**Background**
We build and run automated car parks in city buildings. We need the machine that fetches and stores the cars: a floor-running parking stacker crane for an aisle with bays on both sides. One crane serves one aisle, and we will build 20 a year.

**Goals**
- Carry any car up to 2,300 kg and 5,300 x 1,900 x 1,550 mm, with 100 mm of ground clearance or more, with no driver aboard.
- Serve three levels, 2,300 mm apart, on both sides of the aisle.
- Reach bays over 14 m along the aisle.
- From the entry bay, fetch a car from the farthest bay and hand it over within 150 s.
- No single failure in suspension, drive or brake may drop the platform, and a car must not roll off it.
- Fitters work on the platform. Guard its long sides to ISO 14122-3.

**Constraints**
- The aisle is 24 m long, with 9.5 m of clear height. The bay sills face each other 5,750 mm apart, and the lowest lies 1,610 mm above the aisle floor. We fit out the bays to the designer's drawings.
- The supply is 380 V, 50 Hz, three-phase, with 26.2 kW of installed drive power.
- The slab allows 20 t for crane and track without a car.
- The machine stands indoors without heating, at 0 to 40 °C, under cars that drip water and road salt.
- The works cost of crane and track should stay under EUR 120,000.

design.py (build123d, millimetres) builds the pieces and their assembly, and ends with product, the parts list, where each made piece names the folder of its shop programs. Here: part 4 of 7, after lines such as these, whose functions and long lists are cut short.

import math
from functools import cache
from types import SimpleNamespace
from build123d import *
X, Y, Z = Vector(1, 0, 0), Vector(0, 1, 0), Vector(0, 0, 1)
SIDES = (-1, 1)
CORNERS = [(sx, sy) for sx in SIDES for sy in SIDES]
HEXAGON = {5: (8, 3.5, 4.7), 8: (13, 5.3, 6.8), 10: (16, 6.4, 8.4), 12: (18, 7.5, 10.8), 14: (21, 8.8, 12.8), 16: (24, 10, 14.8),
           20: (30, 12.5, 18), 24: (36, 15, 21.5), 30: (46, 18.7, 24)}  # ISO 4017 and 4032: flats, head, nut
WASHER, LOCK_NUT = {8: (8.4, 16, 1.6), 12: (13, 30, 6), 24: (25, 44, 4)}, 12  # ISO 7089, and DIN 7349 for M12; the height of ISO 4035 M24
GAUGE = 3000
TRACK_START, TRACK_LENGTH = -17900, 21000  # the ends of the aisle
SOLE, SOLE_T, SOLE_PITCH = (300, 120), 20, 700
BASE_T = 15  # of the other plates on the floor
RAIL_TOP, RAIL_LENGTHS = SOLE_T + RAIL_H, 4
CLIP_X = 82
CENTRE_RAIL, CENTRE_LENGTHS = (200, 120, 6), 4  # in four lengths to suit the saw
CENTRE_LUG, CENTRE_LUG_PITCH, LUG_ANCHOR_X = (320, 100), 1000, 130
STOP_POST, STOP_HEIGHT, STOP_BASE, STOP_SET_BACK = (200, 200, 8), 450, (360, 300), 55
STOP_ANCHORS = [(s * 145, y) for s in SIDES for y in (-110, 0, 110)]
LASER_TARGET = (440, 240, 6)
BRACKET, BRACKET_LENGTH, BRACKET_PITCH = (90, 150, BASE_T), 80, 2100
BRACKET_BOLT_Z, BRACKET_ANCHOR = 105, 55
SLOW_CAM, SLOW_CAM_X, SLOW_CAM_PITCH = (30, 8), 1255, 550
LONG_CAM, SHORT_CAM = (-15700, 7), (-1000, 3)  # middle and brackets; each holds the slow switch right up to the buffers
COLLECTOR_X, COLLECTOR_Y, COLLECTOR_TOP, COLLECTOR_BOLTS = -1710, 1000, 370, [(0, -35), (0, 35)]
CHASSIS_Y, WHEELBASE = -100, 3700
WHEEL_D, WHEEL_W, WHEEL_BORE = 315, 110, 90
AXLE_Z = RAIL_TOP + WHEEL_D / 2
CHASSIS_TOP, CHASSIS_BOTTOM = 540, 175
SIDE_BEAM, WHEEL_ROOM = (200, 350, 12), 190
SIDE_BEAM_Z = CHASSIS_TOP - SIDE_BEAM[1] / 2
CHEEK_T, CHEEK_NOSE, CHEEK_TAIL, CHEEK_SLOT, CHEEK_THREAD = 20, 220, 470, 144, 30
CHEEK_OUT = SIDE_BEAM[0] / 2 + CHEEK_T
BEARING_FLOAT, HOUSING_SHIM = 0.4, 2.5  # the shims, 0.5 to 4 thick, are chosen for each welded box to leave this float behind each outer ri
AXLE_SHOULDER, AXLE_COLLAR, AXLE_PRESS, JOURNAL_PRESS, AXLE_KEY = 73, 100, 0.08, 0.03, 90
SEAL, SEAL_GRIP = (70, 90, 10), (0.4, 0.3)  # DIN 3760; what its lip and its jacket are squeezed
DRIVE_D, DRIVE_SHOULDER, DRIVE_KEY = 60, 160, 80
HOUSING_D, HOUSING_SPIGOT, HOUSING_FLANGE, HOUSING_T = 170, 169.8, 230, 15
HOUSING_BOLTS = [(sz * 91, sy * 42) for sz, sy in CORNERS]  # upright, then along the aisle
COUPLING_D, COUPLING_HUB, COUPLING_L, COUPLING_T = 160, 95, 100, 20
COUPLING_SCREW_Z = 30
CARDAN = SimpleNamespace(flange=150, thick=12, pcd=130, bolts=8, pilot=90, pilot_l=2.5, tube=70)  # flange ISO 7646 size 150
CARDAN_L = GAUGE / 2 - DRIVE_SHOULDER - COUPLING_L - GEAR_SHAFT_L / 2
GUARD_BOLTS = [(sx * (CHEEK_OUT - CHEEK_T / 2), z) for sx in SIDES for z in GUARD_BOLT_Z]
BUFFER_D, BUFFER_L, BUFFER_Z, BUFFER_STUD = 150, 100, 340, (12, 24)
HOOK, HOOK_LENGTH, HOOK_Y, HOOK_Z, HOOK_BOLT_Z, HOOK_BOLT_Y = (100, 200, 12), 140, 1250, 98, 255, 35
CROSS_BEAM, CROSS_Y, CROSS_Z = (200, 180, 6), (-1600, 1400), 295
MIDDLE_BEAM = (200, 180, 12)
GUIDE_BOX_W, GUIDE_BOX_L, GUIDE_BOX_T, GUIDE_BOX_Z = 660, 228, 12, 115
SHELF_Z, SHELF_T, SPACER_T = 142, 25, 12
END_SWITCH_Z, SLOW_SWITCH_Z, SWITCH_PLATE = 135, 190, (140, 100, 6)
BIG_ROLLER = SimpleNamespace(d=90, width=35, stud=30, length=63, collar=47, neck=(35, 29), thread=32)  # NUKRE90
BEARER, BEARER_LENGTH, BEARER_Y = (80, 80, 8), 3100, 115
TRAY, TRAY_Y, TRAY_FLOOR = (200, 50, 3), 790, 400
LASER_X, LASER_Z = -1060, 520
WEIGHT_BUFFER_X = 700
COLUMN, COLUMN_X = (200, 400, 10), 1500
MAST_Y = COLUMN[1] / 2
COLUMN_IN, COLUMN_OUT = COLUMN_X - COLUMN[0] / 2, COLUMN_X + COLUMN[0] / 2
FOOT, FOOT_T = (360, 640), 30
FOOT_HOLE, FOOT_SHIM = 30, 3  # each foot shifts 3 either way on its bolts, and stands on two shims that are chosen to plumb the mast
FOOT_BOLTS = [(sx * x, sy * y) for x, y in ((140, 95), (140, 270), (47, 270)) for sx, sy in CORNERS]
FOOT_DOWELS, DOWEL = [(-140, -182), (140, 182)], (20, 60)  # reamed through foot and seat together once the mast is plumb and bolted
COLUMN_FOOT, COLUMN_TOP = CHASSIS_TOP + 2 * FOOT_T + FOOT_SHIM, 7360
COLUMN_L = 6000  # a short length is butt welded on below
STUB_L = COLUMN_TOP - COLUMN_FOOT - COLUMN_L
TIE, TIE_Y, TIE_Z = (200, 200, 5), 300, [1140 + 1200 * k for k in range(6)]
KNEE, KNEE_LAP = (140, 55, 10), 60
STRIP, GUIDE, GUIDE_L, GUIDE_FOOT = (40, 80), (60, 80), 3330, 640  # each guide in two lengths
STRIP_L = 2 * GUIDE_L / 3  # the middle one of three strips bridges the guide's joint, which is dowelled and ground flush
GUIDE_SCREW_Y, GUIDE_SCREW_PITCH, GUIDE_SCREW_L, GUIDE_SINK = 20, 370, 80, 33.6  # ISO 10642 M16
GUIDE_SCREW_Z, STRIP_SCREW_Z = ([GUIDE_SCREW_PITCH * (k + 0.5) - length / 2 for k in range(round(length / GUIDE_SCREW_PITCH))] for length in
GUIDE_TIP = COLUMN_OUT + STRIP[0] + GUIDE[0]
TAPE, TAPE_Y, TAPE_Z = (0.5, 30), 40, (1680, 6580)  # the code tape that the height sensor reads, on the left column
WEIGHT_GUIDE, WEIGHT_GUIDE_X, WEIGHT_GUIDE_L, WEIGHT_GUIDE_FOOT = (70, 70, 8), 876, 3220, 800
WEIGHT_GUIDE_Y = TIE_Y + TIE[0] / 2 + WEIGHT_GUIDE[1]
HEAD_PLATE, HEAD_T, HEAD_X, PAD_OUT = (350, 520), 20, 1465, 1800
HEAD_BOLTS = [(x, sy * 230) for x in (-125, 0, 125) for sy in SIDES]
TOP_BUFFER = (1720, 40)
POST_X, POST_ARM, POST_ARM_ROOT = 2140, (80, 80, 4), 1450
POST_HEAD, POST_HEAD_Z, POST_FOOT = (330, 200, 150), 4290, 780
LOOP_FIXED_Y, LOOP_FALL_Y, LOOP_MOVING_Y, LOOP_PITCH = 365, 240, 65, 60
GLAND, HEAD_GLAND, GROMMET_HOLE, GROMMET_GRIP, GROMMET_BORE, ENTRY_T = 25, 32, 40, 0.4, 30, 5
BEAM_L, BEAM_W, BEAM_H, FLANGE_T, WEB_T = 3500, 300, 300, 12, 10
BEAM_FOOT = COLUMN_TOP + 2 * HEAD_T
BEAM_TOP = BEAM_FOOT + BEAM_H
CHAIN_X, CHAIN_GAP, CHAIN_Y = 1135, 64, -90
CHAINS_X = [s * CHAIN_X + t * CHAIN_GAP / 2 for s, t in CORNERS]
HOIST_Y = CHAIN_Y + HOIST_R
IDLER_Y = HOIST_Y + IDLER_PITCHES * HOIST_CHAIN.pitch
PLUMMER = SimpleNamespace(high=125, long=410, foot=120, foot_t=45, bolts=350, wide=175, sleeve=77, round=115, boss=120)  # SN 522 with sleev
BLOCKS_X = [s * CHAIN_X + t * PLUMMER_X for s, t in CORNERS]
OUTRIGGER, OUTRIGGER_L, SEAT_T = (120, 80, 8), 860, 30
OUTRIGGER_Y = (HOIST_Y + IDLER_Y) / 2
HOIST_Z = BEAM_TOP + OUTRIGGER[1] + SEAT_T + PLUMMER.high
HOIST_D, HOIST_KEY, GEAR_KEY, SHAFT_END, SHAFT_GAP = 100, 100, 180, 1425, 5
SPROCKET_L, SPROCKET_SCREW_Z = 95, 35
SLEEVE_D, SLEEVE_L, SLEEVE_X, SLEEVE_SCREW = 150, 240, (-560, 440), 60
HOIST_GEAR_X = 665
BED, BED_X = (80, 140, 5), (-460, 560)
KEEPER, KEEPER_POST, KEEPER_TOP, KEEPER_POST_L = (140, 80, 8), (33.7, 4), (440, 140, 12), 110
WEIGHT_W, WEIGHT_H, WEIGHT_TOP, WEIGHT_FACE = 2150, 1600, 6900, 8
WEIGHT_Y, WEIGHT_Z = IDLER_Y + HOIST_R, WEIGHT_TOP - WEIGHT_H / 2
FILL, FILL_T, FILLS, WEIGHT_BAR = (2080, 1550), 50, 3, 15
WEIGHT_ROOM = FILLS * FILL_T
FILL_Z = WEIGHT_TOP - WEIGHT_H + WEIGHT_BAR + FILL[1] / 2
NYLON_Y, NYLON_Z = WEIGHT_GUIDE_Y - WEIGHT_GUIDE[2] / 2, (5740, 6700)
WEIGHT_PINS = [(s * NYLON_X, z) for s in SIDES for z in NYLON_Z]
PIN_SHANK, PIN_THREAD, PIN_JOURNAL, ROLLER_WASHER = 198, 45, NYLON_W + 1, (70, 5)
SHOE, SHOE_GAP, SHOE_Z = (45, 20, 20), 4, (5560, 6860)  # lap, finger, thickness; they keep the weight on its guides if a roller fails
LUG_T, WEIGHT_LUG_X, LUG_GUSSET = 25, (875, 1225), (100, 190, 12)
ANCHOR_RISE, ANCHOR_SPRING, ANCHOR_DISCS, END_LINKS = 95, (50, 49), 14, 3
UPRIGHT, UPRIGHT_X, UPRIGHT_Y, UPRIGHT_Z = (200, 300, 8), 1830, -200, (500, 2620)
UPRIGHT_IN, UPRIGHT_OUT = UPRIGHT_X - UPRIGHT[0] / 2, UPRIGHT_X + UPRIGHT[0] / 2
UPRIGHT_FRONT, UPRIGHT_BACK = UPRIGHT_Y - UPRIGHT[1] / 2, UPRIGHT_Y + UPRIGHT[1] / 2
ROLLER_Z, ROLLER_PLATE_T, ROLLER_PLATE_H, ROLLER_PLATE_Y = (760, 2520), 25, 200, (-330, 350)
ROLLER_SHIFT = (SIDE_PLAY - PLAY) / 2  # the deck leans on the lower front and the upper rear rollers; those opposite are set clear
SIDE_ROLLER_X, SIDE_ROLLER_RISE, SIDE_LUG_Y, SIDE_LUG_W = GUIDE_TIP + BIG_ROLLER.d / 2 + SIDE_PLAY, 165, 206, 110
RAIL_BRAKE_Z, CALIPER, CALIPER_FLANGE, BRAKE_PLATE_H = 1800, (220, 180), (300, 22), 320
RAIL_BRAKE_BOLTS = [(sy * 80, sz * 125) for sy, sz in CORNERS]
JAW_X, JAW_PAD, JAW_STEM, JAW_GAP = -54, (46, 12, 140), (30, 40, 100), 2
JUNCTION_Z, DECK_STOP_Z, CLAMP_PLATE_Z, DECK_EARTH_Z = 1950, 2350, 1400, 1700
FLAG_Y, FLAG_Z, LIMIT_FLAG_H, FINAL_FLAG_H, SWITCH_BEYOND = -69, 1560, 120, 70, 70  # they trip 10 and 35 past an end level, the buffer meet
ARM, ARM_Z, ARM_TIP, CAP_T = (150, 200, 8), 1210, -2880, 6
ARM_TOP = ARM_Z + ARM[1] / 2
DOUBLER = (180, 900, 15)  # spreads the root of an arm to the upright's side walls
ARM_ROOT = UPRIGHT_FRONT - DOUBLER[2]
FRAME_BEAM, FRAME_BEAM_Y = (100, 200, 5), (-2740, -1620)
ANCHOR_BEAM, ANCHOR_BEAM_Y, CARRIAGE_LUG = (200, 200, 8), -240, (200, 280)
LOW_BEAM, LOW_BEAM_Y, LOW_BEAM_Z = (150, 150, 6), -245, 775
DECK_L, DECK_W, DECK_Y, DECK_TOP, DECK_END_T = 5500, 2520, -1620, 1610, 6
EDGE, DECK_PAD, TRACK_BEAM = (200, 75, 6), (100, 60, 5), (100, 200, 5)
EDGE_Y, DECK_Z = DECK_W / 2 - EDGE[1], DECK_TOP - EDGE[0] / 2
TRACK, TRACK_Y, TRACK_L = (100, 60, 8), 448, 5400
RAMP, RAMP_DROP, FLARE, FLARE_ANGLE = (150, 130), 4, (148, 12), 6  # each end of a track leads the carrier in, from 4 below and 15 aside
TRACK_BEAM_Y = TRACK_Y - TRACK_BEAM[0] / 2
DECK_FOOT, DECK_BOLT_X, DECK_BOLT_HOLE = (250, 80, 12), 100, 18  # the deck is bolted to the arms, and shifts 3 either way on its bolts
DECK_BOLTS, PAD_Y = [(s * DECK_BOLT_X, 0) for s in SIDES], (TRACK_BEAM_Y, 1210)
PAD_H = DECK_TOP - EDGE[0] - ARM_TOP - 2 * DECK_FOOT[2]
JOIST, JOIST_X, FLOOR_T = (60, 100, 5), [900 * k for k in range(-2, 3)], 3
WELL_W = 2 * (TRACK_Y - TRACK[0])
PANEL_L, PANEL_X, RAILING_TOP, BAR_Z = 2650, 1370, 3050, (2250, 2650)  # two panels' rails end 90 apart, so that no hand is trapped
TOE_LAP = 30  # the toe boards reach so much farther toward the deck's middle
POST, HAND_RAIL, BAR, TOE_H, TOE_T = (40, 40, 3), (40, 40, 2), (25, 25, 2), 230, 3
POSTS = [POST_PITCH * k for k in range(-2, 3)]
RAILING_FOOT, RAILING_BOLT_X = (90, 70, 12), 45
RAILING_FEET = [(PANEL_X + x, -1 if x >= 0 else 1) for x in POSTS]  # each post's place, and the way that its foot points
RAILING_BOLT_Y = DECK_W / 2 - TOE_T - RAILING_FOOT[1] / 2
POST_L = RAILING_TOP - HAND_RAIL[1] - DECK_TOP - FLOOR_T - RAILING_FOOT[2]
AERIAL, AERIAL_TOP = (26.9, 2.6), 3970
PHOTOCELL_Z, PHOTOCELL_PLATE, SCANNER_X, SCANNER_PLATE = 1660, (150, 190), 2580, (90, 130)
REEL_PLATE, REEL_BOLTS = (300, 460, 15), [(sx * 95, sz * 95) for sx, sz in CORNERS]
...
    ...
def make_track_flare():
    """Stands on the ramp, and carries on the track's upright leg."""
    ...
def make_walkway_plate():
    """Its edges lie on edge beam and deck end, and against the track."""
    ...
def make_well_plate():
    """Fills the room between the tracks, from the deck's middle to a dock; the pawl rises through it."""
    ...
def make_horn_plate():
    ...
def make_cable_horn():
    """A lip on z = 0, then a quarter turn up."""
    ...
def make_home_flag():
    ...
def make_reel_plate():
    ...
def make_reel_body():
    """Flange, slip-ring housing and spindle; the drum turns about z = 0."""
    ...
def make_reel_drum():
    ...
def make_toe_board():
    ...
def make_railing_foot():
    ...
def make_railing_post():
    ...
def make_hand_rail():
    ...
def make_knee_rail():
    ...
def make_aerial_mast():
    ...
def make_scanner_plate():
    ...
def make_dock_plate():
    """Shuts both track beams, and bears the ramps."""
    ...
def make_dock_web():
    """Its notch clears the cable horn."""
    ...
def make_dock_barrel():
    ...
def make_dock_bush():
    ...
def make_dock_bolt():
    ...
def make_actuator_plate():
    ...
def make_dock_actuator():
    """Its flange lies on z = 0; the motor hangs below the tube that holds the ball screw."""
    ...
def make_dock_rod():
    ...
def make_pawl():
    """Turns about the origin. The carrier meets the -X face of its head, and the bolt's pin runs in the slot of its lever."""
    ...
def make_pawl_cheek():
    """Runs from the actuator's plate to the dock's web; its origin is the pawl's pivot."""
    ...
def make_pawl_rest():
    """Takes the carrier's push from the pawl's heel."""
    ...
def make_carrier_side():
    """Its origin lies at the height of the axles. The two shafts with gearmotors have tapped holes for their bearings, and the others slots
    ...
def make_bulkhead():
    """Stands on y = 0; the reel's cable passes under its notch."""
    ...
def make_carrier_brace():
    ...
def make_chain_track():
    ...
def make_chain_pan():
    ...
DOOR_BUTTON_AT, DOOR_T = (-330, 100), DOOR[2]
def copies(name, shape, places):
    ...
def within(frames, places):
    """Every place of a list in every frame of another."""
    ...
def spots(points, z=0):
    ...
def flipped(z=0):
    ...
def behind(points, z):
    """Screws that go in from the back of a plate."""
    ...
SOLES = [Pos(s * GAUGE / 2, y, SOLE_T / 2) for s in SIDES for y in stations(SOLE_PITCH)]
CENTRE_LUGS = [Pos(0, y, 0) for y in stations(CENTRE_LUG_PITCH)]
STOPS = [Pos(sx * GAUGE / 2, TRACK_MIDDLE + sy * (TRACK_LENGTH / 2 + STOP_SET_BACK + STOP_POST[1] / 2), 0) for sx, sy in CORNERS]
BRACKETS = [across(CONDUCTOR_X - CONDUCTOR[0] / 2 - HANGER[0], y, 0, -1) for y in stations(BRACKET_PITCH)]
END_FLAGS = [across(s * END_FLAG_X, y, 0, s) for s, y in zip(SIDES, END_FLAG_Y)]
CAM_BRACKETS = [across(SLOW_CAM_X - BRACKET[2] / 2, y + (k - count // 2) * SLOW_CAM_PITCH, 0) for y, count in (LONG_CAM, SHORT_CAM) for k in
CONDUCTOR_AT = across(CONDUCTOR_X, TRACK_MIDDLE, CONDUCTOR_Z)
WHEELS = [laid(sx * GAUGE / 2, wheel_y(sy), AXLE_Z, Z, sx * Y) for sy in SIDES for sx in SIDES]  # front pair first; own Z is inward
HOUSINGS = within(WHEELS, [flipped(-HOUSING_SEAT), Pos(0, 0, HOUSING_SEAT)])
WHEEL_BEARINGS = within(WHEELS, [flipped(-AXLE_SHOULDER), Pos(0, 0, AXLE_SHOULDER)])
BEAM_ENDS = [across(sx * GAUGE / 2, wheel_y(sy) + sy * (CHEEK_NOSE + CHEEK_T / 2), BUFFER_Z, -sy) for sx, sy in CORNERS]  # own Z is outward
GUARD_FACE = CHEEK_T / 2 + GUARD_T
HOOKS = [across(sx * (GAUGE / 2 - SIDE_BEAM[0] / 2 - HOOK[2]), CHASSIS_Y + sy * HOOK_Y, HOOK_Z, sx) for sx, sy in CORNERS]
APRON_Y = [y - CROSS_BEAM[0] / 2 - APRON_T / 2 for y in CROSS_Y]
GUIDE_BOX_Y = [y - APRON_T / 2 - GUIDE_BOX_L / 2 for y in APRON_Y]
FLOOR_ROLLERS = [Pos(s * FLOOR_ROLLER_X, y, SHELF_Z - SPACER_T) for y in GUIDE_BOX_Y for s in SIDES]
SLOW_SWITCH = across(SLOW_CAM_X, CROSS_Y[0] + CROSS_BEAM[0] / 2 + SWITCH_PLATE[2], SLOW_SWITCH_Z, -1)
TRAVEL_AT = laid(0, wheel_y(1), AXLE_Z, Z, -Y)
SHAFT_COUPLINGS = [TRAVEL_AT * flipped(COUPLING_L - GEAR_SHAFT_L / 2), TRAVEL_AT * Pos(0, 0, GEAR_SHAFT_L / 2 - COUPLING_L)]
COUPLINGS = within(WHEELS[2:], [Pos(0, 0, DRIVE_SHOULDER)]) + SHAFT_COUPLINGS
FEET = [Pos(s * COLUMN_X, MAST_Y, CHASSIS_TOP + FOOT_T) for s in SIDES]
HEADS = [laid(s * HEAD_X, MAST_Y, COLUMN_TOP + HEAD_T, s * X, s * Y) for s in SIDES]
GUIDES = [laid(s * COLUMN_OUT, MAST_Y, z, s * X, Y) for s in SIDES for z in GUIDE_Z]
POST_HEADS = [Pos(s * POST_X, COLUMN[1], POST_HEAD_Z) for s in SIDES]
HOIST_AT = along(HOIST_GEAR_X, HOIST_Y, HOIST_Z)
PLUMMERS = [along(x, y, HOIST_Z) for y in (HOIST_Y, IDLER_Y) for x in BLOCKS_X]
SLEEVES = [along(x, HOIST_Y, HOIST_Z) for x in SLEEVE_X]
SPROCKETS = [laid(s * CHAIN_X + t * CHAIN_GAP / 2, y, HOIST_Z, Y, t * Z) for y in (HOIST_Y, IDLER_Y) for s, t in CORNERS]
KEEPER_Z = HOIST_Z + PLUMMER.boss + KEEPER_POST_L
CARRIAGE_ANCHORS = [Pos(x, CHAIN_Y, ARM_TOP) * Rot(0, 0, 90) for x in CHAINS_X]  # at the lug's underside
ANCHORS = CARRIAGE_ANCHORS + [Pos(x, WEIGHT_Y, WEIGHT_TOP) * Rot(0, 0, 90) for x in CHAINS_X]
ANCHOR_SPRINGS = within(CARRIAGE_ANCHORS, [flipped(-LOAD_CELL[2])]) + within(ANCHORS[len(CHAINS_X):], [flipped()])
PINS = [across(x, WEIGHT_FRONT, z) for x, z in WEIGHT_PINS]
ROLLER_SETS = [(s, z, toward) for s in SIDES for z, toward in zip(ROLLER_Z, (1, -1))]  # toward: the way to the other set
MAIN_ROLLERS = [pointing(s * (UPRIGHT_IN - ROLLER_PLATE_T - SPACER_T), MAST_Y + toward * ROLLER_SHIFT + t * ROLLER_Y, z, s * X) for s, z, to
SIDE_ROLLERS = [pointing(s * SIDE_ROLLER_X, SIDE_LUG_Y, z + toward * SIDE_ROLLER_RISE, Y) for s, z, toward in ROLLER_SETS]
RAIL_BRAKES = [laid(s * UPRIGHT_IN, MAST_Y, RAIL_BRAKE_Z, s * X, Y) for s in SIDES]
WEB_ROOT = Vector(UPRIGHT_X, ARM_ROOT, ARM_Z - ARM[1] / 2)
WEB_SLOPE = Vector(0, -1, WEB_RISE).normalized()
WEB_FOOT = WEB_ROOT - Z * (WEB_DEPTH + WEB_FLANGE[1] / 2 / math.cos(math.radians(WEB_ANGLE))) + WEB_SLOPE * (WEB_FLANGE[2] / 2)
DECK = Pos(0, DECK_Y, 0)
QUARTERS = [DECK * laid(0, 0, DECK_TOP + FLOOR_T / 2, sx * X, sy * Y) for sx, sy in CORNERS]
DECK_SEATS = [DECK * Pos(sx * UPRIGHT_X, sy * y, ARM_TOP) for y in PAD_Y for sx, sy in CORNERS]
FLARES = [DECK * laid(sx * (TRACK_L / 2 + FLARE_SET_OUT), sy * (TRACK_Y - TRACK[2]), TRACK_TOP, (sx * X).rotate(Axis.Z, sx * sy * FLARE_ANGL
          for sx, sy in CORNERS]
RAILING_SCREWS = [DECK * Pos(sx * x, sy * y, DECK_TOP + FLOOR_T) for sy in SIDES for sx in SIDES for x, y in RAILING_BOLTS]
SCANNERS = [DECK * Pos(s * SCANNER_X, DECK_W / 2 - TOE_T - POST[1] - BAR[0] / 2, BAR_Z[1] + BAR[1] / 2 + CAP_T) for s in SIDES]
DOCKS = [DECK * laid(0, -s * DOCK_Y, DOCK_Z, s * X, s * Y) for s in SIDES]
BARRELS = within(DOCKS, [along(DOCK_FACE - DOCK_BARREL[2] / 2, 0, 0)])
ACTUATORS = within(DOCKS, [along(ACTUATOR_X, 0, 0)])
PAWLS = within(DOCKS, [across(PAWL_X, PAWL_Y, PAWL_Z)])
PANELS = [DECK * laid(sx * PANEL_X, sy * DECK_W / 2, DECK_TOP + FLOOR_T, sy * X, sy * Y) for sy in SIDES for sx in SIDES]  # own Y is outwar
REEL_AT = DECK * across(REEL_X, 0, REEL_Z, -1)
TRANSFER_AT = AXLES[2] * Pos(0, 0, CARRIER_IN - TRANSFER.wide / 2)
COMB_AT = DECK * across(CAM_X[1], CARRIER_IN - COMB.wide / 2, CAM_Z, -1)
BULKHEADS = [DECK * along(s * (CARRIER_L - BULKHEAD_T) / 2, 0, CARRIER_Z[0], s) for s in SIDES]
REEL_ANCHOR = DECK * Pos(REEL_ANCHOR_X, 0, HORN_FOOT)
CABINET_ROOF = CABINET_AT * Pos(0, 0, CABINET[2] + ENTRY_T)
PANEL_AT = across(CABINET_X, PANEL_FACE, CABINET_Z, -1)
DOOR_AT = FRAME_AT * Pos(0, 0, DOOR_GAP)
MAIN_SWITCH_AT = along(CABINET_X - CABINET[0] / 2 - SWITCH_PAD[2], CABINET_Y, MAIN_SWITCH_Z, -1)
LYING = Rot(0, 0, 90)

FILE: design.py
UNITS = {  # the electric units that two M5 screws hold: size and places
    **{name: (unit, within([PANEL_AT], spots(places))) for name, (unit, places) in DEVICES.items()},
    "Brake resistor": (RESISTOR, [CABINET_ROOF * Pos(0, 0, ENTRY_T) * LYING]),
    "Limit switch": (SWITCH, [*(along(s * GUIDE_BOX_W / 2, GUIDE_BOX_Y[0], END_SWITCH_Z, s) * LYING for s in SIDES),
                              *(across(s * COLUMN_X, 0, z) for s in SIDES for z in LIFT_SWITCHES), SLOW_SWITCH * LYING]),
    "Carrier switch": (SWITCH, [*(DECK * across(COMB_SWITCH_X, CARRIER_IN, z) * LYING for z in COMB_SWITCH_Z),
                                *(DECK * across(x, CARRIER_OUT, HOME_SWITCH_Z, -1) * LYING for x in HOME_SWITCH_X)]),
    "Photocell": (PHOTOCELL, [along(s * (DECK_L / 2 + CAP_T), DECK_Y - EDGE_Y, PHOTOCELL_Z, s) * LYING for s in SIDES]),
    "Deck scanner": (SCANNER, SCANNERS),
    "Height sensor": (HEIGHT_SENSOR, [along(ROLLER_PLATE_T - UPRIGHT_IN, TAPE_Y, RAIL_BRAKE_Z)]),
    "Main switch": (MAIN_SWITCH, [MAIN_SWITCH_AT]),
    "Laser sensor": (LASER, [across(LASER_X, CROSS_Y[0] - 5, LASER_Z)]),
    "Deck junction box": (JUNCTION, [along(s * UPRIGHT_OUT, UPRIGHT_Y, JUNCTION_Z, s) for s in SIDES]),
    "Carrier junction box": (JUNCTION, [DECK * Pos(BOX_TRAY_X, 0, BOX_TRAY_Z + ENTRY_T)]),
    "Stop box": (STOP_BOX, [*(along(s * UPRIGHT_OUT, UPRIGHT_Y, DECK_STOP_Z, s) for s in SIDES), DOOR_AT * Pos(*DOOR_BUTTON_AT, DOOR_T)]),
}
MOTORS = {name: frame * motor_place(g) * Rot(0, 0, turn) for name, frame, g, turn in (
    ("Travel", TRAVEL_AT, TRAVEL, 180), ("Hoist", HOIST_AT, HOIST, 0), ("Transfer", TRANSFER_AT, TRANSFER, 180), ("Comb", COMB_AT, COMB, 180))}


def electric(name):
    unit, places = UNITS[name]
    return copies(name, make_electric_unit(unit), places)


def shaft_place(which, y=HOIST_Y, side=1):
    start, end, _ = HOIST_SHAFTS[which]
    return along(side * (start + end) / 2, y, HOIST_Z)


def grub(unit):
    return pointing(0, unit.bore / 2 + GRUB, unit.high - GRUB_IN, Y)


def case_bolts(frame, g, grip):
    return within([frame], spots(g.bolts, g.wide / 2 + grip))


if __name__ == "__main__":
    assembly = Compound(children=[
        *copies("Sole plate", make_sole_plate(), SOLES),  # Sole plate
        *copies("Rail", make_rail(), [across(s * GAUGE / 2, y, SOLE_T) for s in SIDES for y in stations(TRACK_LENGTH / RAIL_LENGTHS)]),  # Rail
        *copies("Rail clip", make_rail_clip(), within(SOLES, [laid(s * CLIP_X, 0, SOLE_T / 2, s * X, s * Y) for s in SIDES])),  # Rail clip
        *copies("Centre lug", make_centre_lug(), within(CENTRE_LUGS, [Pos(0, 0, BASE_T / 2)])),  # Centre lug
        *copies("Centre rail", make_centre_rail(), [across(0, y, BASE_T + CENTRE_RAIL[1] / 2) for y in stations(TRACK_LENGTH / CENTRE_LENGTHS)]),  # Centre rail
        *copies("Stop base", make_stop_base(), within(STOPS, [Pos(0, 0, BASE_T / 2)])),  # Stop base
        *copies("Stop post", make_stop_post(), within(STOPS, [Pos(0, 0, BASE_T + STOP_HEIGHT / 2)])),  # Stop post
        *copies("Laser target", make_laser_target(), [STOPS[0] * across((STOP_POST[0] + LASER_TARGET[0]) / 2, 0, LASER_Z - 30)]),  # Laser target
        *copies("Floor bracket", make_floor_bracket(), BRACKETS + END_FLAGS + CAM_BRACKETS),  # Floor bracket
        *copies("Floor anchor", make_floor_anchor(), within(CENTRE_LUGS, spots((s * LUG_ANCHOR_X, 0) for s in SIDES)) + within(STOPS, spots(STOP_ANCHORS))
                + within(BRACKETS + END_FLAGS + CAM_BRACKETS, [pointing(BRACKET_ANCHOR, 0, 0, Y)])),  # Floor anchor
        *copies("Slow cam", make_slow_cam(), [across(SLOW_CAM_X, SHORT_CAM[0], BRACKET[1] + SLOW_CAM[1] / 2)]),  # Slow cam
        *copies("Long cam", make_long_cam(), [across(SLOW_CAM_X, LONG_CAM[0], BRACKET[1] + SLOW_CAM[1] / 2)]),  # Long cam
        *copies("Conductor housing", make_conductor_housing(), [CONDUCTOR_AT]),  # Conductor housing
        *copies("Conductor bars", make_conductor_bars(), [CONDUCTOR_AT]),  # Conductor bars
        *copies("Conductor bolt", make_bolt(10, 35), within(BRACKETS, [pointing(BRACKET[2], BRACKET_BOLT_Z, 0, X)])),  # Conductor bolt

        *copies("Side beam", make_side_beam(), [across(s * GAUGE / 2, CHASSIS_Y, SIDE_BEAM_Z, s) for s in SIDES]),  # Side beam
        *copies("Wheel cheek", make_wheel_cheek(), [along(sx * GAUGE / 2 + t * (CHEEK_OUT - CHEEK_T / 2), wheel_y(sy), AXLE_Z, sy) for sx, sy in CORNERS for t in SIDES]),  # Wheel cheek
        *copies("Wheel lid", make_wheel_lid(), [Pos(sx * GAUGE / 2, wheel_y(sy) + sy * (CHEEK_NOSE - WHEEL_ROOM) / 2, CHASSIS_TOP - CHEEK_T / 2) for sx, sy in CORNERS]),  # Wheel lid
        *copies("End plate", make_end_plate(), BEAM_ENDS),  # End plate
        *copies("Cross beam", make_cross_beam(), [along(0, y, CROSS_Z) for y in CROSS_Y]),  # Cross beam
        *copies("Middle beam", make_middle_beam(), [along(0, WEIGHT_Y, CHASSIS_TOP - MIDDLE_BEAM[1] / 2)]),  # Middle beam
        *copies("Apron", make_apron(), [across(0, y, CROSS_Z) for y in APRON_Y]),  # Apron
        *copies("Roller shelf", make_roller_shelf(), [Pos(0, y, SHELF_Z + SHELF_T / 2) for y in GUIDE_BOX_Y]),  # Roller shelf
        *copies("Guide box side", make_guide_box_side(), [along(s * (GUIDE_BOX_W - GUIDE_BOX_T) / 2, y, CROSS_Z, s) for y in GUIDE_BOX_Y for s in SIDES]),  # Guide box side
        *copies("Guide box front", make_guide_box_front(), [across(0, y - (GUIDE_BOX_L + GUIDE_BOX_T) / 2, CROSS_Z) for y in GUIDE_BOX_Y]),  # Guide box front
        *copies("Seat plate", make_seat_plate(), within(FEET, [Pos(0, 0, -FOOT_T / 2)])),  # Seat plate
        *copies("Bearer", make_bearer(), [along(0, CABINET_Y + s * BEARER_Y, CHASSIS_TOP + BEARER[1] / 2) for s in SIDES]),  # Bearer
        *copies("Cable tray", make_cable_tray(), [along(0, TRAY_Y, TRAY_FLOOR)]),  # Cable tray
        *copies("Tow arm", make_tow_arm(), [Pos(COLLECTOR_X, COLLECTOR_Y, COLLECTOR_TOP + 4)]),  # Tow arm
        *copies("Laser stand", make_laser_stand(), [across(LASER_X, CROSS_Y[0], LASER_Z)]),  # Laser stand
        *copies("Switch plate", make_switch_plate(), [SLOW_SWITCH * Pos(0, 0, -SWITCH_PLATE[2] / 2)]),  # Switch plate
        *copies("Travel torque plate", make_travel_torque_plate(), [along((TRAVEL.wide + TORQUE_PLATE_T) / 2, wheel_y(1), AXLE_Z)]),  # Travel torque plate
        *copies("Wheel", make_wheel(), WHEELS),  # Wheel
        *copies("Front axle", make_front_axle(), WHEELS[:2]),  # Front axle
        *copies("Drive axle", make_drive_axle(), WHEELS[2:]),  # Drive axle
        *copies("Wheel key", make_key(WHEEL_BORE, AXLE_KEY), WHEELS),  # Wheel key
        *copies("Wheel bearing inner", make_wheel_bearing_inner(), WHEEL_BEARINGS),  # Wheel bearing inner
        *copies("Wheel bearing outer", make_wheel_bearing_outer(), WHEEL_BEARINGS),  # Wheel bearing outer
        *copies("Bearing cap", make_bearing_cap(), HOUSINGS[:5] + HOUSINGS[6:7]),  # Bearing cap
        *copies("Seal housing", make_seal_housing(), HOUSINGS[5::2]),  # Seal housing
        *copies("Housing shim", make_housing_shim(), within(HOUSINGS, [Pos(0, 0, -HOUSING_SHIM / 2)])),  # Housing shim
        *copies("Shaft seal", make_shaft_seal(), within(HOUSINGS[5::2], [Pos(0, 0, HOUSING_T - SEAL[2])])),  # Shaft seal
        *copies("Housing bolt", make_bolt(12, 35), within(HOUSINGS, spots(HOUSING_BOLTS, HOUSING_T))),  # Housing bolt
        *copies("Half coupling", make_half_coupling(), COUPLINGS),  # Half coupling
        *copies("Coupling screw", make_set_screw(10, 16), within(COUPLINGS, [pointing(0, DRIVE_D / 2 + 16, COUPLING_SCREW_Z, Y)])),  # Coupling screw
        *copies("Coupling key", make_key(DRIVE_D, DRIVE_KEY), within(COUPLINGS, [Pos(0, 0, COUPLING_L / 2)]) + [TRAVEL_AT]),  # Coupling key
        *copies("Gear shaft", make_gear_shaft(), [TRAVEL_AT]),  # Gear shaft
        *copies("Cardan shaft", make_cardan_shaft(), within(SHAFT_COUPLINGS, [Pos(0, 0, COUPLING_L + CARDAN_L / 2)])),  # Cardan shaft
        *copies("Coupling bolt", make_bolt(12, 30), within(COUPLINGS, spots(CARDAN_BOLTS, COUPLING_L + CARDAN.thick))),  # Coupling bolt
        *copies("Travel gear case", make_gear_case(TRAVEL), [TRAVEL_AT]),  # Travel gear case
        *copies("Travel output", make_output_shaft(TRAVEL), [TRAVEL_AT]),  # Travel output
        *copies("Travel motor", make_motor(TRAVEL), [MOTORS["Travel"]]),  # Travel motor
        *copies("Travel rotor", make_rotor(TRAVEL), [MOTORS["Travel"]]),  # Travel rotor
        *copies("Travel brake", make_motor_brake(TRAVEL), [MOTORS["Travel"]]),  # Travel brake
        *copies("Travel encoder", make_encoder(TRAVEL), [MOTORS["Travel"]]),  # Travel encoder
        *copies("Travel cowl", make_cowl(TRAVEL), [MOTORS["Travel"]]),  # Travel cowl
        *copies("Travel case bolt", make_bolt(16, 45), case_bolts(TRAVEL_AT, TRAVEL, TORQUE_PLATE_T)),  # Travel case bolt
        *copies("Roller spacer", make_roller_spacer(), within(FLOOR_ROLLERS + MAIN_ROLLERS, [Pos(0, 0, SPACER_T / 2)]) + within(SIDE_ROLLERS, [Pos(0, 0, ROLLER_PLATE_T + SPACER_T / 2)])),  # Roller spacer
        *copies("Guide roller stud", make_roller_stud(BIG_ROLLER), FLOOR_ROLLERS + MAIN_ROLLERS + SIDE_ROLLERS),  # Guide roller stud
        *copies("Guide roller", make_roller_ring(BIG_ROLLER), FLOOR_ROLLERS + MAIN_ROLLERS + SIDE_ROLLERS),  # Guide roller
        *copies("Guide roller nut", make_nut(30), within(FLOOR_ROLLERS, [Pos(0, 0, SPACER_T + SHELF_T)]) + within(MAIN_ROLLERS + SIDE_ROLLERS, [Pos(0, 0, ROLLER_PLATE_T + SPACER_T)])),  # Guide roller nut
        *copies("Wheel guard", make_wheel_guard(), within(BEAM_ENDS, [laid(0, GUARD_MIDDLE - BUFFER_Z, GUARD_FACE, -X, Y)])),  # Wheel guard
        *copies("Guard bolt", make_bolt(10, 50), within(BEAM_ENDS, spots([(x, z - BUFFER_Z) for x, z in GUARD_BOLTS], GUARD_FACE))),  # Guard bolt
        *copies("Buffer", make_buffer(), within(BEAM_ENDS, [Pos(0, 0, GUARD_FACE)]) + [Pos(s * GAUGE / 2, LOW_BEAM_Y, CHASSIS_TOP) for s in SIDES]
                + [Pos(s * WEIGHT_BUFFER_X, WEIGHT_Y, CHASSIS_TOP) for s in SIDES] + behind([(s * TOP_BUFFER[0], TOP_BUFFER[1]) for s in SIDES], COLUMN_TOP + HEAD_T)),  # Buffer
        *copies("Rail hook", make_rail_hook(), HOOKS),  # Rail hook
        *copies("Hook bolt", make_bolt(12, 25), within(HOOKS, [pointing(0, HOOK_BOLT_Z - HOOK_Z, s * HOOK_BOLT_Y, -X) for s in SIDES])),  # Hook bolt
        *copies("Collector", make_collector(), [Pos(COLLECTOR_X, COLLECTOR_Y, COLLECTOR_TOP)]),  # Collector
        *copies("Collector bolt", make_bolt(8, 25), within([Pos(COLLECTOR_X, COLLECTOR_Y, COLLECTOR_TOP)], spots(COLLECTOR_BOLTS, 8))),  # Collector bolt

        *copies("Foot plate", make_foot_plate(), within(FEET, [Pos(0, 0, FOOT_SHIM + FOOT_T / 2)])),  # Foot plate
        *copies("Foot shim", make_foot_shim(), within(FEET, [laid(0, 0, FOOT_SHIM / 2, s * X, s * Y) for s in SIDES])),  # Foot shim
        *copies("Foot dowel", make_dowel(*DOWEL), within(FEET, spots(FOOT_DOWELS, -FOOT_T))),  # Foot dowel
        *copies("Foot washer", make_washer(24), within(FEET, spots(FOOT_BOLTS, FOOT_SHIM + FOOT_T))),  # Foot washer
        *copies("Foot bolt", make_bolt(24, 65), within(FEET, spots(FOOT_BOLTS, FOOT_SHIM + FOOT_T + WASHER[24][2]))),  # Foot bolt
        *copies("Column stub", make_column_stub(), [Pos(s * COLUMN_X, MAST_Y, COLUMN_FOOT + STUB_L / 2) for s in SIDES]),  # Column stub
        *copies("Column", make_column(), [Pos(s * COLUMN_X, MAST_Y, COLUMN_TOP - COLUMN_L / 2) for s in SIDES]),  # Column
        *copies("Head plate", make_head_plate(), within(HEADS, [Pos(0, 0, -HEAD_T / 2)])),  # Head plate
        *copies("Tie", make_tie(), [along(0, TIE_Y, z) for z in TIE_Z]),  # Tie
        *copies("Tie knee", make_tie_knee(), [across(s * COLUMN_IN, COLUMN[1] + KNEE[2] / 2, z, -s) for z in TIE_Z for s in SIDES]),  # Tie knee
        *copies("Weight guide", make_weight_guide(), [laid(s * WEIGHT_GUIDE_X, WEIGHT_GUIDE_Y, WEIGHT_GUIDE_FOOT + WEIGHT_GUIDE_L * (k + 0.5), -s * X, -Y) for s in SIDES for k in range(2)]),  # Weight guide
        *copies("Guide strip", make_guide_strip(), [laid(s * (COLUMN_OUT + STRIP[0] / 2), MAST_Y, GUIDE_FOOT + STRIP_L * (k + 0.5), s * X, Y) for s in SIDES for k in range(3)]),  # Guide strip
        *copies("Guide rail", make_guide_rail(), within(GUIDES, [Pos(STRIP[0] + GUIDE[0] / 2, 0, 0)])),  # Guide rail
        *copies("Guide dowel", make_dowel(*DOWEL), [Pos(s * (GUIDE_TIP - GUIDE[0] / 2), MAST_Y, GUIDE_FOOT + GUIDE_L - DOWEL[1] / 2) for s in SIDES]),  # Guide dowel
        *copies("Guide screw", make_guide_screw(), within(GUIDES, [pointing(STRIP[0] + GUIDE[0], GUIDE_SCREW_Y, z, X) for z in GUIDE_SCREW_Z])),  # Guide screw
        *copies("Code tape", make_code_tape(), [Pos(-COLUMN_OUT - TAPE[0] / 2, TAPE_Y, sum(TAPE_Z) / 2)]),  # Code tape
        *copies("Post arm", make_post_arm(), [along(s * (POST_ARM_ROOT + POST_ARM_L / 2), COLUMN[1] + POST_ARM[0] / 2, POST_HEAD_Z + POST_HEAD[2] + POST_ARM[1] / 2) for s in SIDES]),  # Post arm
        *copies("Post stay", make_post_stay(), [along(s * (POST_ARM_ROOT + POST_STAY_L / 2), COLUMN[1] + POST_ARM[0] / 2, POST_FOOT + POST_ARM[1]) for s in SIDES]),  # Post stay
        *copies("Post head", make_post_head(), POST_HEADS),  # Post head
        *copies("Signal trough", make_signal_trough(), [laid(-POST_X, COLUMN[1], (POST_HEAD_Z + POST_FOOT) / 2, -X, -Y)]),  # Signal trough
        *copies("Power trough", make_power_trough(), [laid(POST_X, COLUMN[1], (POST_HEAD_Z + POST_FOOT) / 2, -X, -Y)]),  # Power trough

        *copies("Beam pad", make_beam_pad(), within(HEADS, [Pos(0, 0, HEAD_T / 2)])),  # Beam pad
        *copies("Head bolt", make_bolt(20, 65), within(HEADS, spots(HEAD_BOLTS, HEAD_T))),  # Head bolt
        *copies("Head nut", make_nut(20), within(HEADS, behind(HEAD_BOLTS, -HEAD_T))),  # Head nut
        *copies("Beam flange", make_beam_flange(), [Pos(0, MAST_Y, z) for z in (BEAM_FOOT + FLANGE_T / 2, BEAM_TOP - FLANGE_T / 2)]),  # Beam flange
        *copies("Beam web", make_beam_web(), [across(0, MAST_Y, BEAM_FOOT + BEAM_H / 2)]),  # Beam web
        *copies("Beam rib", make_beam_rib(), [along(x, MAST_Y + s * (WEB_T + RIB_W) / 2, BEAM_FOOT + BEAM_H / 2) for x in (*BLOCKS_X, *(t * (BEAM_L / 2 - 2 * WEB_T) for t in SIDES)) for s in SIDES]),  # Beam rib
        *copies("Outrigger", make_outrigger(), [across(x, OUTRIGGER_Y, BEAM_TOP + OUTRIGGER[1] / 2) for x in BLOCKS_X]),  # Outrigger
        *copies("Block seat", make_block_seat(), [Pos(x, OUTRIGGER_Y, BEAM_TOP + OUTRIGGER[1] + SEAT_T / 2) for x in BLOCKS_X]),  # Block seat
        *copies("Hoist bed", make_hoist_bed(), [along(sum(BED_X) / 2, MAST_Y - BEAM_W / 2 + BED[0] / 2 + 10, BEAM_TOP + BED[1] / 2)]),  # Hoist bed
        *copies("Hoist torque plate", make_hoist_torque_plate(), [HOIST_AT * Pos(0, 0, (HOIST.wide + TORQUE_PLATE_T) / 2)]),  # Hoist torque plate
        *copies("Plummer block", make_plummer_housing(), PLUMMERS),  # Plummer block
        *copies("Plummer sleeve", make_plummer_sleeve(), PLUMMERS),  # Plummer sleeve
        *copies("Plummer bolt", make_bolt(24, 70), within(PLUMMERS, [pointing(s * PLUMMER.bolts / 2, PLUMMER.foot_t - PLUMMER.high, 0, Y) for s in SIDES])),  # Plummer bolt
        *copies("Left shaft", make_left_shaft(), [shaft_place("left")]),  # Left shaft
        *copies("Middle shaft", make_middle_shaft(), [shaft_place("middle")]),  # Middle shaft
        *copies("Right shaft", make_right_shaft(), [shaft_place("right")]),  # Right shaft
        *copies("Idler shaft", make_idler_shaft(), [shaft_place("idler", IDLER_Y, s) for s in SIDES]),  # Idler shaft
        *copies("Hoist key", make_key(HOIST_D, HOIST_KEY), [along(x, HOIST_Y, HOIST_Z) for which in ("left", "middle", "right") for x in HOIST_SHAFTS[which][2] if x != HOIST_GEAR_X]
                + [along(s * CHAIN_X, IDLER_Y, HOIST_Z) for s in SIDES]),  # Hoist key
        *copies("Hoist gear key", make_key(HOIST_D, GEAR_KEY), [HOIST_AT]),  # Hoist gear key
        *copies("Hoist sprocket", make_hoist_sprocket(), SPROCKETS),  # Hoist sprocket
        *copies("Hoist sprocket screw", make_set_screw(12, 25), within(SPROCKETS, [pointing(0, HOIST_D / 2 + 25, SPROCKET_SCREW_Z, Y)])),  # Hoist sprocket screw
        *copies("Hoist chain", make_hoist_chain(), [along(x, HOIST_Y, HOIST_Z) for x in CHAINS_X]),  # Hoist chain
        *copies("Sleeve coupling", make_sleeve_coupling(), SLEEVES),  # Sleeve coupling
        *copies("Sleeve screw", make_set_screw(12, 20), within(SLEEVES, [pointing(0, HOIST_D / 2 + 20, s * SLEEVE_SCREW, Y) for s in SIDES])),  # Sleeve screw
        *copies("Hoist gear case", make_gear_case(HOIST), [HOIST_AT]),  # Hoist gear case
        *copies("Hoist output", make_output_shaft(HOIST), [HOIST_AT]),  # Hoist output
        *copies("Hoist motor", make_motor(HOIST), [MOTORS["Hoist"]]),  # Hoist motor
        *copies("Hoist rotor", make_rotor(HOIST), [MOTORS["Hoist"]]),  # Hoist rotor
        *copies("Hoist brake", make_motor_brake(HOIST), [MOTORS["Hoist"]]),  # Hoist brake
        *copies("Hoist encoder", make_encoder(HOIST), [MOTORS["Hoist"]]),  # Hoist encoder
        *copies("Hoist cowl", make_cowl(HOIST), [MOTORS["Hoist"]]),  # Hoist cowl
        *copies("Hoist case bolt", make_bolt(20, 45), case_bolts(HOIST_AT, HOIST, TORQUE_PLATE_T)),  # Hoist case bolt
        *copies("Keeper post", make_keeper_post(), [Pos(x, HOIST_Y, KEEPER_Z - KEEPER_POST_L / 2) for x in BLOCKS_X]),  # Keeper post
        *copies("Keeper top", make_keeper_top(), [Pos(s * CHAIN_X, HOIST_Y, KEEPER_Z + KEEPER_TOP[2] / 2) for s in SIDES]),  # Keeper top

        *copies("Chain keeper", make_chain_keeper(), [across(s * CHAIN_X, HOIST_Y, KEEPER_Z - KEEPER[1] / 2) for s in SIDES]),  # Chain keeper
        *copies("Keeper bolt", make_bolt(12, 140), [Pos(x, HOIST_Y, KEEPER_Z + KEEPER_TOP[2]) for x in BLOCKS_X]),  # Keeper bolt
        *copies("Chain anchor", make_chain_anchor(), within(ANCHORS, [Pos(0, 0, LUG_T + ANCHOR_RISE)])),  # Chain anchor
        *copies("Chain end", make_chain_end(), within(ANCHORS, [laid(0, 0, LUG_T + ANCHOR_RISE, Z, X)])),  # Chain end
        *copies("Load cell", make_load_cell(), within(CARRIAGE_ANCHORS, [flipped()])),  # Load cell
        *copies("Anchor spring", make_anchor_spring(), ANCHOR_SPRINGS),  # Anchor spring
        *copies("Anchor nut", make_nut(24), within(ANCHOR_SPRINGS, [Pos(0, 0, ANCHOR_SPRING[1])])),  # Anchor nut
        *copies("Anchor lock nut", make_nut(24, LOCK_NUT), within(ANCHOR_SPRINGS, [Pos(0, 0, ANCHOR_SPRING[1] + HEXAGON[24][2])])),  # Anchor lock nut
        *copies("Anchor top nut", make_nut(24), within(ANCHORS, [Pos(0, 0, LUG_T)])),  # Anchor top nut

        *copies("Weight face", make_weight_face(), [across(0, WEIGHT_Y + s * (WEIGHT_ROOM + WEIGHT_FACE) / 2, WEIGHT_Z) for s in SIDES]),  # Weight face
        *copies("Weight fill", make_weight_fill(), [across(0, WEIGHT_Y + (k - (FILLS - 1) / 2) * FILL_T, FILL_Z) for k in range(FILLS)]),  # Weight fill
        *copies("Weight long bar", make_weight_long_bar(), [along(0, WEIGHT_Y, WEIGHT_Z + s * (WEIGHT_H - WEIGHT_BAR) / 2) for s in SIDES]),  # Weight long bar
        *copies("Weight side bar", make_weight_side_bar(), [Pos(s * (WEIGHT_W - WEIGHT_BAR) / 2, WEIGHT_Y, WEIGHT_Z) for s in SIDES]),  # Weight side bar
        *copies("Weight lug", make_weight_lug(), [laid(s * CHAIN_X, WEIGHT_Y, WEIGHT_TOP + LUG_T / 2, s * X, s * Y) for s in SIDES]),  # Weight lug
        *copies("Weight eye", make_weight_eye(), [across(0, WEIGHT_Y, WEIGHT_TOP)]),  # Weight eye
        *copies("Weight shoe", make_weight_shoe(), [laid(s * (WEIGHT_GUIDE_X - WEIGHT_GUIDE[0]), NYLON_Y, z, s * X, Y) for s in SIDES for z in SHOE_Z]),  # Weight shoe
        *copies("Lug gusset", make_lug_gusset(), [laid(sx * WEIGHT_W / 2, WEIGHT_Y + sy * (WEIGHT_ROOM / 2 - LUG_GUSSET[2]), WEIGHT_TOP, sx * X, -Z) for sx, sy in CORNERS]
                + [laid(s * CHAIN_X + t * (CARRIAGE_LUG[0] / 2 - LUG_GUSSET[2]), ANCHOR_BEAM_Y + ANCHOR_BEAM[0] / 2, ARM_TOP, Y, -Z) for s, t in CORNERS]),  # Lug gusset
        *copies("Weight pin", make_weight_pin(), PINS),  # Weight pin
        *copies("Weight washer", make_washer(24), within(PINS, [flipped(-WEIGHT_ROOM - 2 * WEIGHT_FACE)])),  # Weight washer
        *copies("Weight nut", make_nut(24), within(PINS, [flipped(-WEIGHT_ROOM - 2 * WEIGHT_FACE - WASHER[24][2])])),  # Weight nut
        *copies("Weight roller", make_weight_roller(), [across(x, NYLON_Y, z) for x, z in WEIGHT_PINS]),  # Weight roller
        *copies("Roller washer", make_roller_washer(), within(PINS, [Pos(0, 0, PIN_TOP + ROLLER_WASHER[1] / 2)])),  # Roller washer
        *copies("Roller bolt", make_bolt(12, 25), within(PINS, [Pos(0, 0, PIN_TOP + ROLLER_WASHER[1])])),  # Roller bolt

        *copies("Upright", make_upright(), [laid(s * UPRIGHT_X, UPRIGHT_Y, UPRIGHT_MIDDLE, s * X, s * Y) for s in SIDES]),  # Upright
        *copies("Upright cap", make_upright_cap(), [Pos(s * UPRIGHT_X, UPRIGHT_Y, z) for z in (UPRIGHT_Z[1] + CAP_T / 2, UPRIGHT_Z[0] - CAP_T / 2) for s in SIDES]),  # Upright cap
        *copies("Doubler", make_doubler(), [across(s * UPRIGHT_X, ARM_ROOT + DOUBLER[2] / 2, UPRIGHT_Z[0] + DOUBLER[1] / 2) for s in SIDES]),  # Doubler
        *copies("Roller plate", make_roller_plate(), [along(s * (UPRIGHT_IN - ROLLER_PLATE_T / 2), MAST_Y + toward * ROLLER_SHIFT, z) for s, z, toward in ROLLER_SETS]),  # Roller plate
        *copies("Side roller lug", make_side_roller_lug(), [laid(s * UPRIGHT_IN, SIDE_LUG_Y + ROLLER_PLATE_T / 2, z, s * X, toward * Z) for s, z, toward in ROLLER_SETS]),  # Side roller lug
        *copies("Roller gusset", make_roller_gusset(), [laid(s * UPRIGHT_IN, UPRIGHT_BACK, z - toward * (ROLLER_PLATE_H / 2 - 20), s * X, Y) for s, z, toward in ROLLER_SETS]),  # Roller gusset
        *copies("Brake plate", make_brake_plate(), [along(s * (UPRIGHT_IN - ROLLER_PLATE_T / 2), MAST_Y, RAIL_BRAKE_Z) for s in SIDES]),  # Brake plate
        *copies("Rail brake", make_rail_brake(), RAIL_BRAKES),  # Rail brake
        *copies("Rail brake jaw", make_rail_brake_jaw(), within(RAIL_BRAKES, [laid(JAW_X, s * (GUIDE[1] / 2 + JAW_GAP), 0, X, s * Y) for s in SIDES])),  # Rail brake jaw
        *copies("Rail brake bolt", make_bolt(16, 45), within(RAIL_BRAKES, [pointing(CALIPER_FLANGE[1], y, z, X) for y, z in RAIL_BRAKE_BOLTS])),  # Rail brake bolt
        *copies("Clamp plate", make_clamp_plate(), [laid(s * POST_X, LOOP_MOVING_Y, CLAMP_PLATE_Z + ENTRY_T / 2, s * X, Y) for s in SIDES]),  # Clamp plate
        *copies("Limit flag", make_limit_flag(), [across(-UPRIGHT_IN, FLAG_Y, FLAG_Z, -1)]),  # Limit flag
        *copies("Final flag", make_final_flag(), [across(UPRIGHT_IN, FLAG_Y, FLAG_Z)]),  # Final flag
        *copies("Arm", make_arm(), [across(s * UPRIGHT_X, (ARM_TIP + ARM_ROOT) / 2, ARM_Z, s) for s in SIDES]),  # Arm
        *copies("Arm cap", make_arm_cap(), [across(s * UPRIGHT_X, ARM_TIP - CAP_T / 2, ARM_Z) for s in SIDES]),  # Arm cap
        *copies("Arm web", make_arm_web(), [laid(s * WEB_ROOT.X, WEB_ROOT.Y, WEB_ROOT.Z, -Y, -Z) for s in SIDES]),  # Arm web
        *copies("Web flange", make_web_flange(), [laid(s * WEB_FOOT.X, WEB_FOOT.Y, WEB_FOOT.Z, X, X.cross(WEB_SLOPE)) for s in SIDES]),  # Web flange
        *copies("Frame beam", make_frame_beam(), [along(0, y, ARM_Z) for y in FRAME_BEAM_Y]),  # Frame beam
        *copies("Anchor beam", make_anchor_beam(), [along(0, ANCHOR_BEAM_Y, ARM_Z)]),  # Anchor beam
        *copies("Low beam", make_low_beam(), [along(0, LOW_BEAM_Y, LOW_BEAM_Z)]),  # Low beam
        *copies("Carriage lug", make_carriage_lug(), [Pos(s * CHAIN_X, CHAIN_Y, ARM_TOP + LUG_T / 2) for s in SIDES]),  # Carriage lug
        *copies("Deck seat", make_deck_seat(), within(DECK_SEATS, [Pos(0, 0, DECK_FOOT[2] / 2)])),  # Deck seat
        *copies("Deck washer", make_washer(12), within(DECK_SEATS, behind(DECK_BOLTS, 0))),  # Deck washer
        *copies("Deck bolt", make_bolt(12, 30), within(DECK_SEATS, behind(DECK_BOLTS, -WASHER[12][2]))),  # Deck bolt
        *copies("Pad foot", make_pad_foot(), within(DECK_SEATS, [Pos(0, 0, 1.5 * DECK_FOOT[2])])),  # Pad foot
        *copies("Deck pad", make_deck_pad(), within(DECK_SEATS, [Pos(0, 0, 2 * DECK_FOOT[2] + PAD_H / 2)])),  # Deck pad
        *copies("Edge beam", make_edge_beam(), [DECK * laid(0, s * EDGE_Y, DECK_Z, Z, s * Y) for s in SIDES]),  # Edge beam
        *copies("Edge rib", make_edge_rib(), [DECK * along(x, s * (DECK_W / 2 - (EDGE[1] - EDGE[2]) / 2), DECK_Z) for s in SIDES for x in (0, *(t * PANEL_X + x for t in SIDES for x in POSTS[1:-1]))]),  # Edge rib
        *copies("Track beam", make_track_beam(), [DECK * along(0, s * TRACK_BEAM_Y, DECK_Z) for s in SIDES]),  # Track beam
        *copies("Outer joist", make_outer_joist(), [DECK * across(x, s * (EDGE_Y + TRACK_Y) / 2, DECK_TOP - JOIST[1] / 2) for s in SIDES for x in JOIST_X]),  # Outer joist
        *copies("Middle joist", make_middle_joist(), [DECK * across(x, 0, DECK_TOP - JOIST[1] / 2) for x in JOIST_X]),  # Middle joist
        *copies("Deck end", make_deck_end(), [DECK * along(sx * (DECK_L - DECK_END_T) / 2, 0, DECK_Z, sy) for sx, sy in CORNERS]),  # Deck end
        *copies("Photocell plate", make_photocell_plate(), [along(s * (DECK_L + CAP_T) / 2, DECK_Y - EDGE_Y, PHOTOCELL_Z) for s in SIDES]),  # Photocell plate
        *copies("Deck track", make_deck_track(), [DECK * laid(0, s * TRACK_Y, DECK_TOP, -s * Y, Z) for s in SIDES]),  # Deck track
        *copies("Track ramp", make_track_ramp(), [DECK * laid(sx * TRACK_L / 2, sy * (WELL_W + RAMP[1]) / 2, DECK_TOP, sx * X, sx * Y) for sx, sy in CORNERS]),  # Track ramp
        *copies("Track flare", make_track_flare(), FLARES),  # Track flare
        *copies("Walkway plate", make_walkway_plate(), QUARTERS),  # Walkway plate
        *copies("Well plate", make_well_plate(), QUARTERS[:1]),  # Well plate
        *copies("Horn plate", make_horn_plate(), QUARTERS[-1:]),  # Horn plate
        *copies("Cable horn", make_cable_horn(), [DECK * laid(HORN_X + s * (HORN_MOUTH / 2 + HORN_R), 0, DECK_TOP + FLOOR_T, -s * X, s * Y) for s in SIDES]
                + [REEL_ANCHOR * laid(s * (HORN_MOUTH / 2 + HORN_R), 0, 0, -s * X, -s * Y) for s in SIDES]),  # Cable horn
        *copies("Home flag", make_home_flag(), [DECK * Pos(0, CARRIER_OUT + SWITCH[2] / 2, DECK_TOP + FLOOR_T + HOME_FLAG[2] / 2)]),  # Home flag
        *copies("Reel plate", make_reel_plate(), [REEL_AT * Pos(0, 0, REEL_FACE + REEL_PLATE[2] / 2)]),  # Reel plate
        *copies("Reel body", make_reel_body(), [REEL_AT]),  # Reel body
        *copies("Reel drum", make_reel_drum(), [REEL_AT]),  # Reel drum
        *copies("Reel bolt", make_bolt(12, 30), within([REEL_AT], behind(REEL_BOLTS, REEL_FACE - 15))),  # Reel bolt
        *copies("Dock plate", make_dock_plate(), within(DOCKS, [along(DOCK_FACE - DOCK_PLATE[1] / 2, 0, 0)])),  # Dock plate
        *copies("Dock web", make_dock_web(), within(DOCKS, [along(DOCK_WEB_X + DOCK_WEB_T / 2, 0, 0)])),  # Dock web
        *copies("Dock barrel", make_dock_barrel(), BARRELS),  # Dock barrel
        *copies("Dock bush", make_dock_bush(), within(BARRELS, [flipped(-DOCK_BARREL[2] / 2), Pos(0, 0, DOCK_BARREL[2] / 2)])),  # Dock bush
        *copies("Dock bolt", make_dock_bolt(), within(DOCKS, [along(DOCK_BOLT_X, 0, 0)])),  # Dock bolt
        *copies("Dock pin", make_dowel(*DOCK_PIN), within(DOCKS, [across(DOCK_BOLT_X + DOCK_PIN_Z, DOCK_BOLT[0] / 2, 0)])),  # Dock pin
        *copies("Actuator plate", make_actuator_plate(), within(ACTUATORS, [Pos(0, 0, -ACTUATOR_PLATE[2] / 2)])),  # Actuator plate
        *copies("Dock actuator", make_dock_actuator(), ACTUATORS),  # Dock actuator
        *copies("Dock rod", make_dock_rod(), ACTUATORS),  # Dock rod
        *copies("Actuator bolt", make_bolt(8, 20), within(ACTUATORS, spots(ACTUATOR.bolts, ACTUATOR.flange[2]))),  # Actuator bolt
        *copies("Pawl", make_pawl(), PAWLS),  # Pawl
        *copies("Pawl cheek", make_pawl_cheek(), within(PAWLS, [Pos(0, 0, s * (PAWL_GAP + PAWL_CHEEK[1]) / 2) for s in SIDES])),  # Pawl cheek
        *copies("Pawl rest", make_pawl_rest(), within(PAWLS, [Pos(PAWL_HUB + PAWL_REST / 2, 5 + PAWL_REST / 2, 0)])),  # Pawl rest
        *copies("Pawl screw", make_shoulder_screw(), within(PAWLS, [Pos(0, 0, PAWL_SPAN / 2 - PAWL_SCREW.long)])),  # Pawl screw
        *copies("Pawl nut", make_nut(PAWL_SCREW.thread[0]), within(PAWLS, [flipped(-PAWL_SPAN / 2)])),  # Pawl nut
        *copies("Toe board", make_toe_board(), [DECK * across(sx * (PANEL_X - TOE_LAP / 2), sy * (DECK_W - TOE_T) / 2, DECK_TOP + FLOOR_T + TOE_H / 2)
                                                for sy in SIDES for sx in SIDES]),  # Toe board
        *copies("Railing foot", make_railing_foot(), [DECK * laid(sx * x, sy * RAILING_BOLT_Y, DECK_TOP + FLOOR_T + RAILING_FOOT[2] / 2, sx * way * X, sx * way * Y)
                                                      for sy in SIDES for sx in SIDES for x, way in RAILING_FEET]),  # Railing foot
        *copies("Railing bolt", make_bolt(12, 35), within(RAILING_SCREWS, [Pos(0, 0, RAILING_FOOT[2])])),  # Railing bolt
        *copies("Railing nut", make_nut(12), within(RAILING_SCREWS, [flipped(-FLOOR_T - EDGE[2])])),  # Railing nut
        *copies("Railing post", make_railing_post(), within(PANELS, [Pos(x, -TOE_T - POST[1] / 2, RAILING_FOOT[2] + POST_L / 2) for x in POSTS])),  # Railing post
        *copies("Hand rail", make_hand_rail(), within(PANELS, [along(0, -TOE_T - POST[1] / 2, RAILING_FOOT[2] + POST_L + HAND_RAIL[1] / 2)])),  # Hand rail
        *copies("Knee rail", make_knee_rail(), within(PANELS, [along(0, -TOE_T - POST[1] - BAR[0] / 2, z - DECK_TOP - FLOOR_T) for z in BAR_Z])),  # Knee rail
        *copies("Aerial mast", make_aerial_mast(), [PANELS[2] * Pos(POSTS[-1], -TOE_T - POST[1] / 2, (AERIAL_TOP + RAILING_TOP) / 2 - DECK_TOP - FLOOR_T)]),  # Aerial mast
        *copies("Scanner plate", make_scanner_plate(), within(SCANNERS, [Pos(0, 0, -CAP_T / 2)])),  # Scanner plate

        *copies("Carrier side", make_carrier_side(), [DECK * across(0, s * (CARRIER_IN + CARRIER_T / 2), CARRIER_AXLE_Z) for s in SIDES]),  # Carrier side
        *copies("Bulkhead", make_bulkhead(), BULKHEADS),  # Bulkhead
        *copies("Carrier buffer", make_buffer(*CARRIER_BUFFER, 10), within(BULKHEADS, [Pos(PAWL_Y - DOCK_Y, CARRIER_BUFFER_Z - CARRIER_Z[0], BULKHEAD_T / 2)])),  # Carrier buffer
        *copies("Carrier brace", make_carrier_brace(), [DECK * across(x, 0, BRACE_TOP - BRACE[1] / 2) for x in BRACE_X]),  # Carrier brace
        *copies("Chain track", make_chain_track(), [DECK * along(sum(CHAIN_TRACK_X) / 2, CAM_CHAIN.y, BRACE_TOP + CHAIN_TRACK[1] / 2)]),  # Chain track
        *copies("Chain pan", make_chain_pan(), [DECK * Pos(0, CHAIN_PAN[1] / 2 - CARRIER_OUT, CARRIER_Z[0] - CHAIN_PAN[2] / 2)]),  # Chain pan
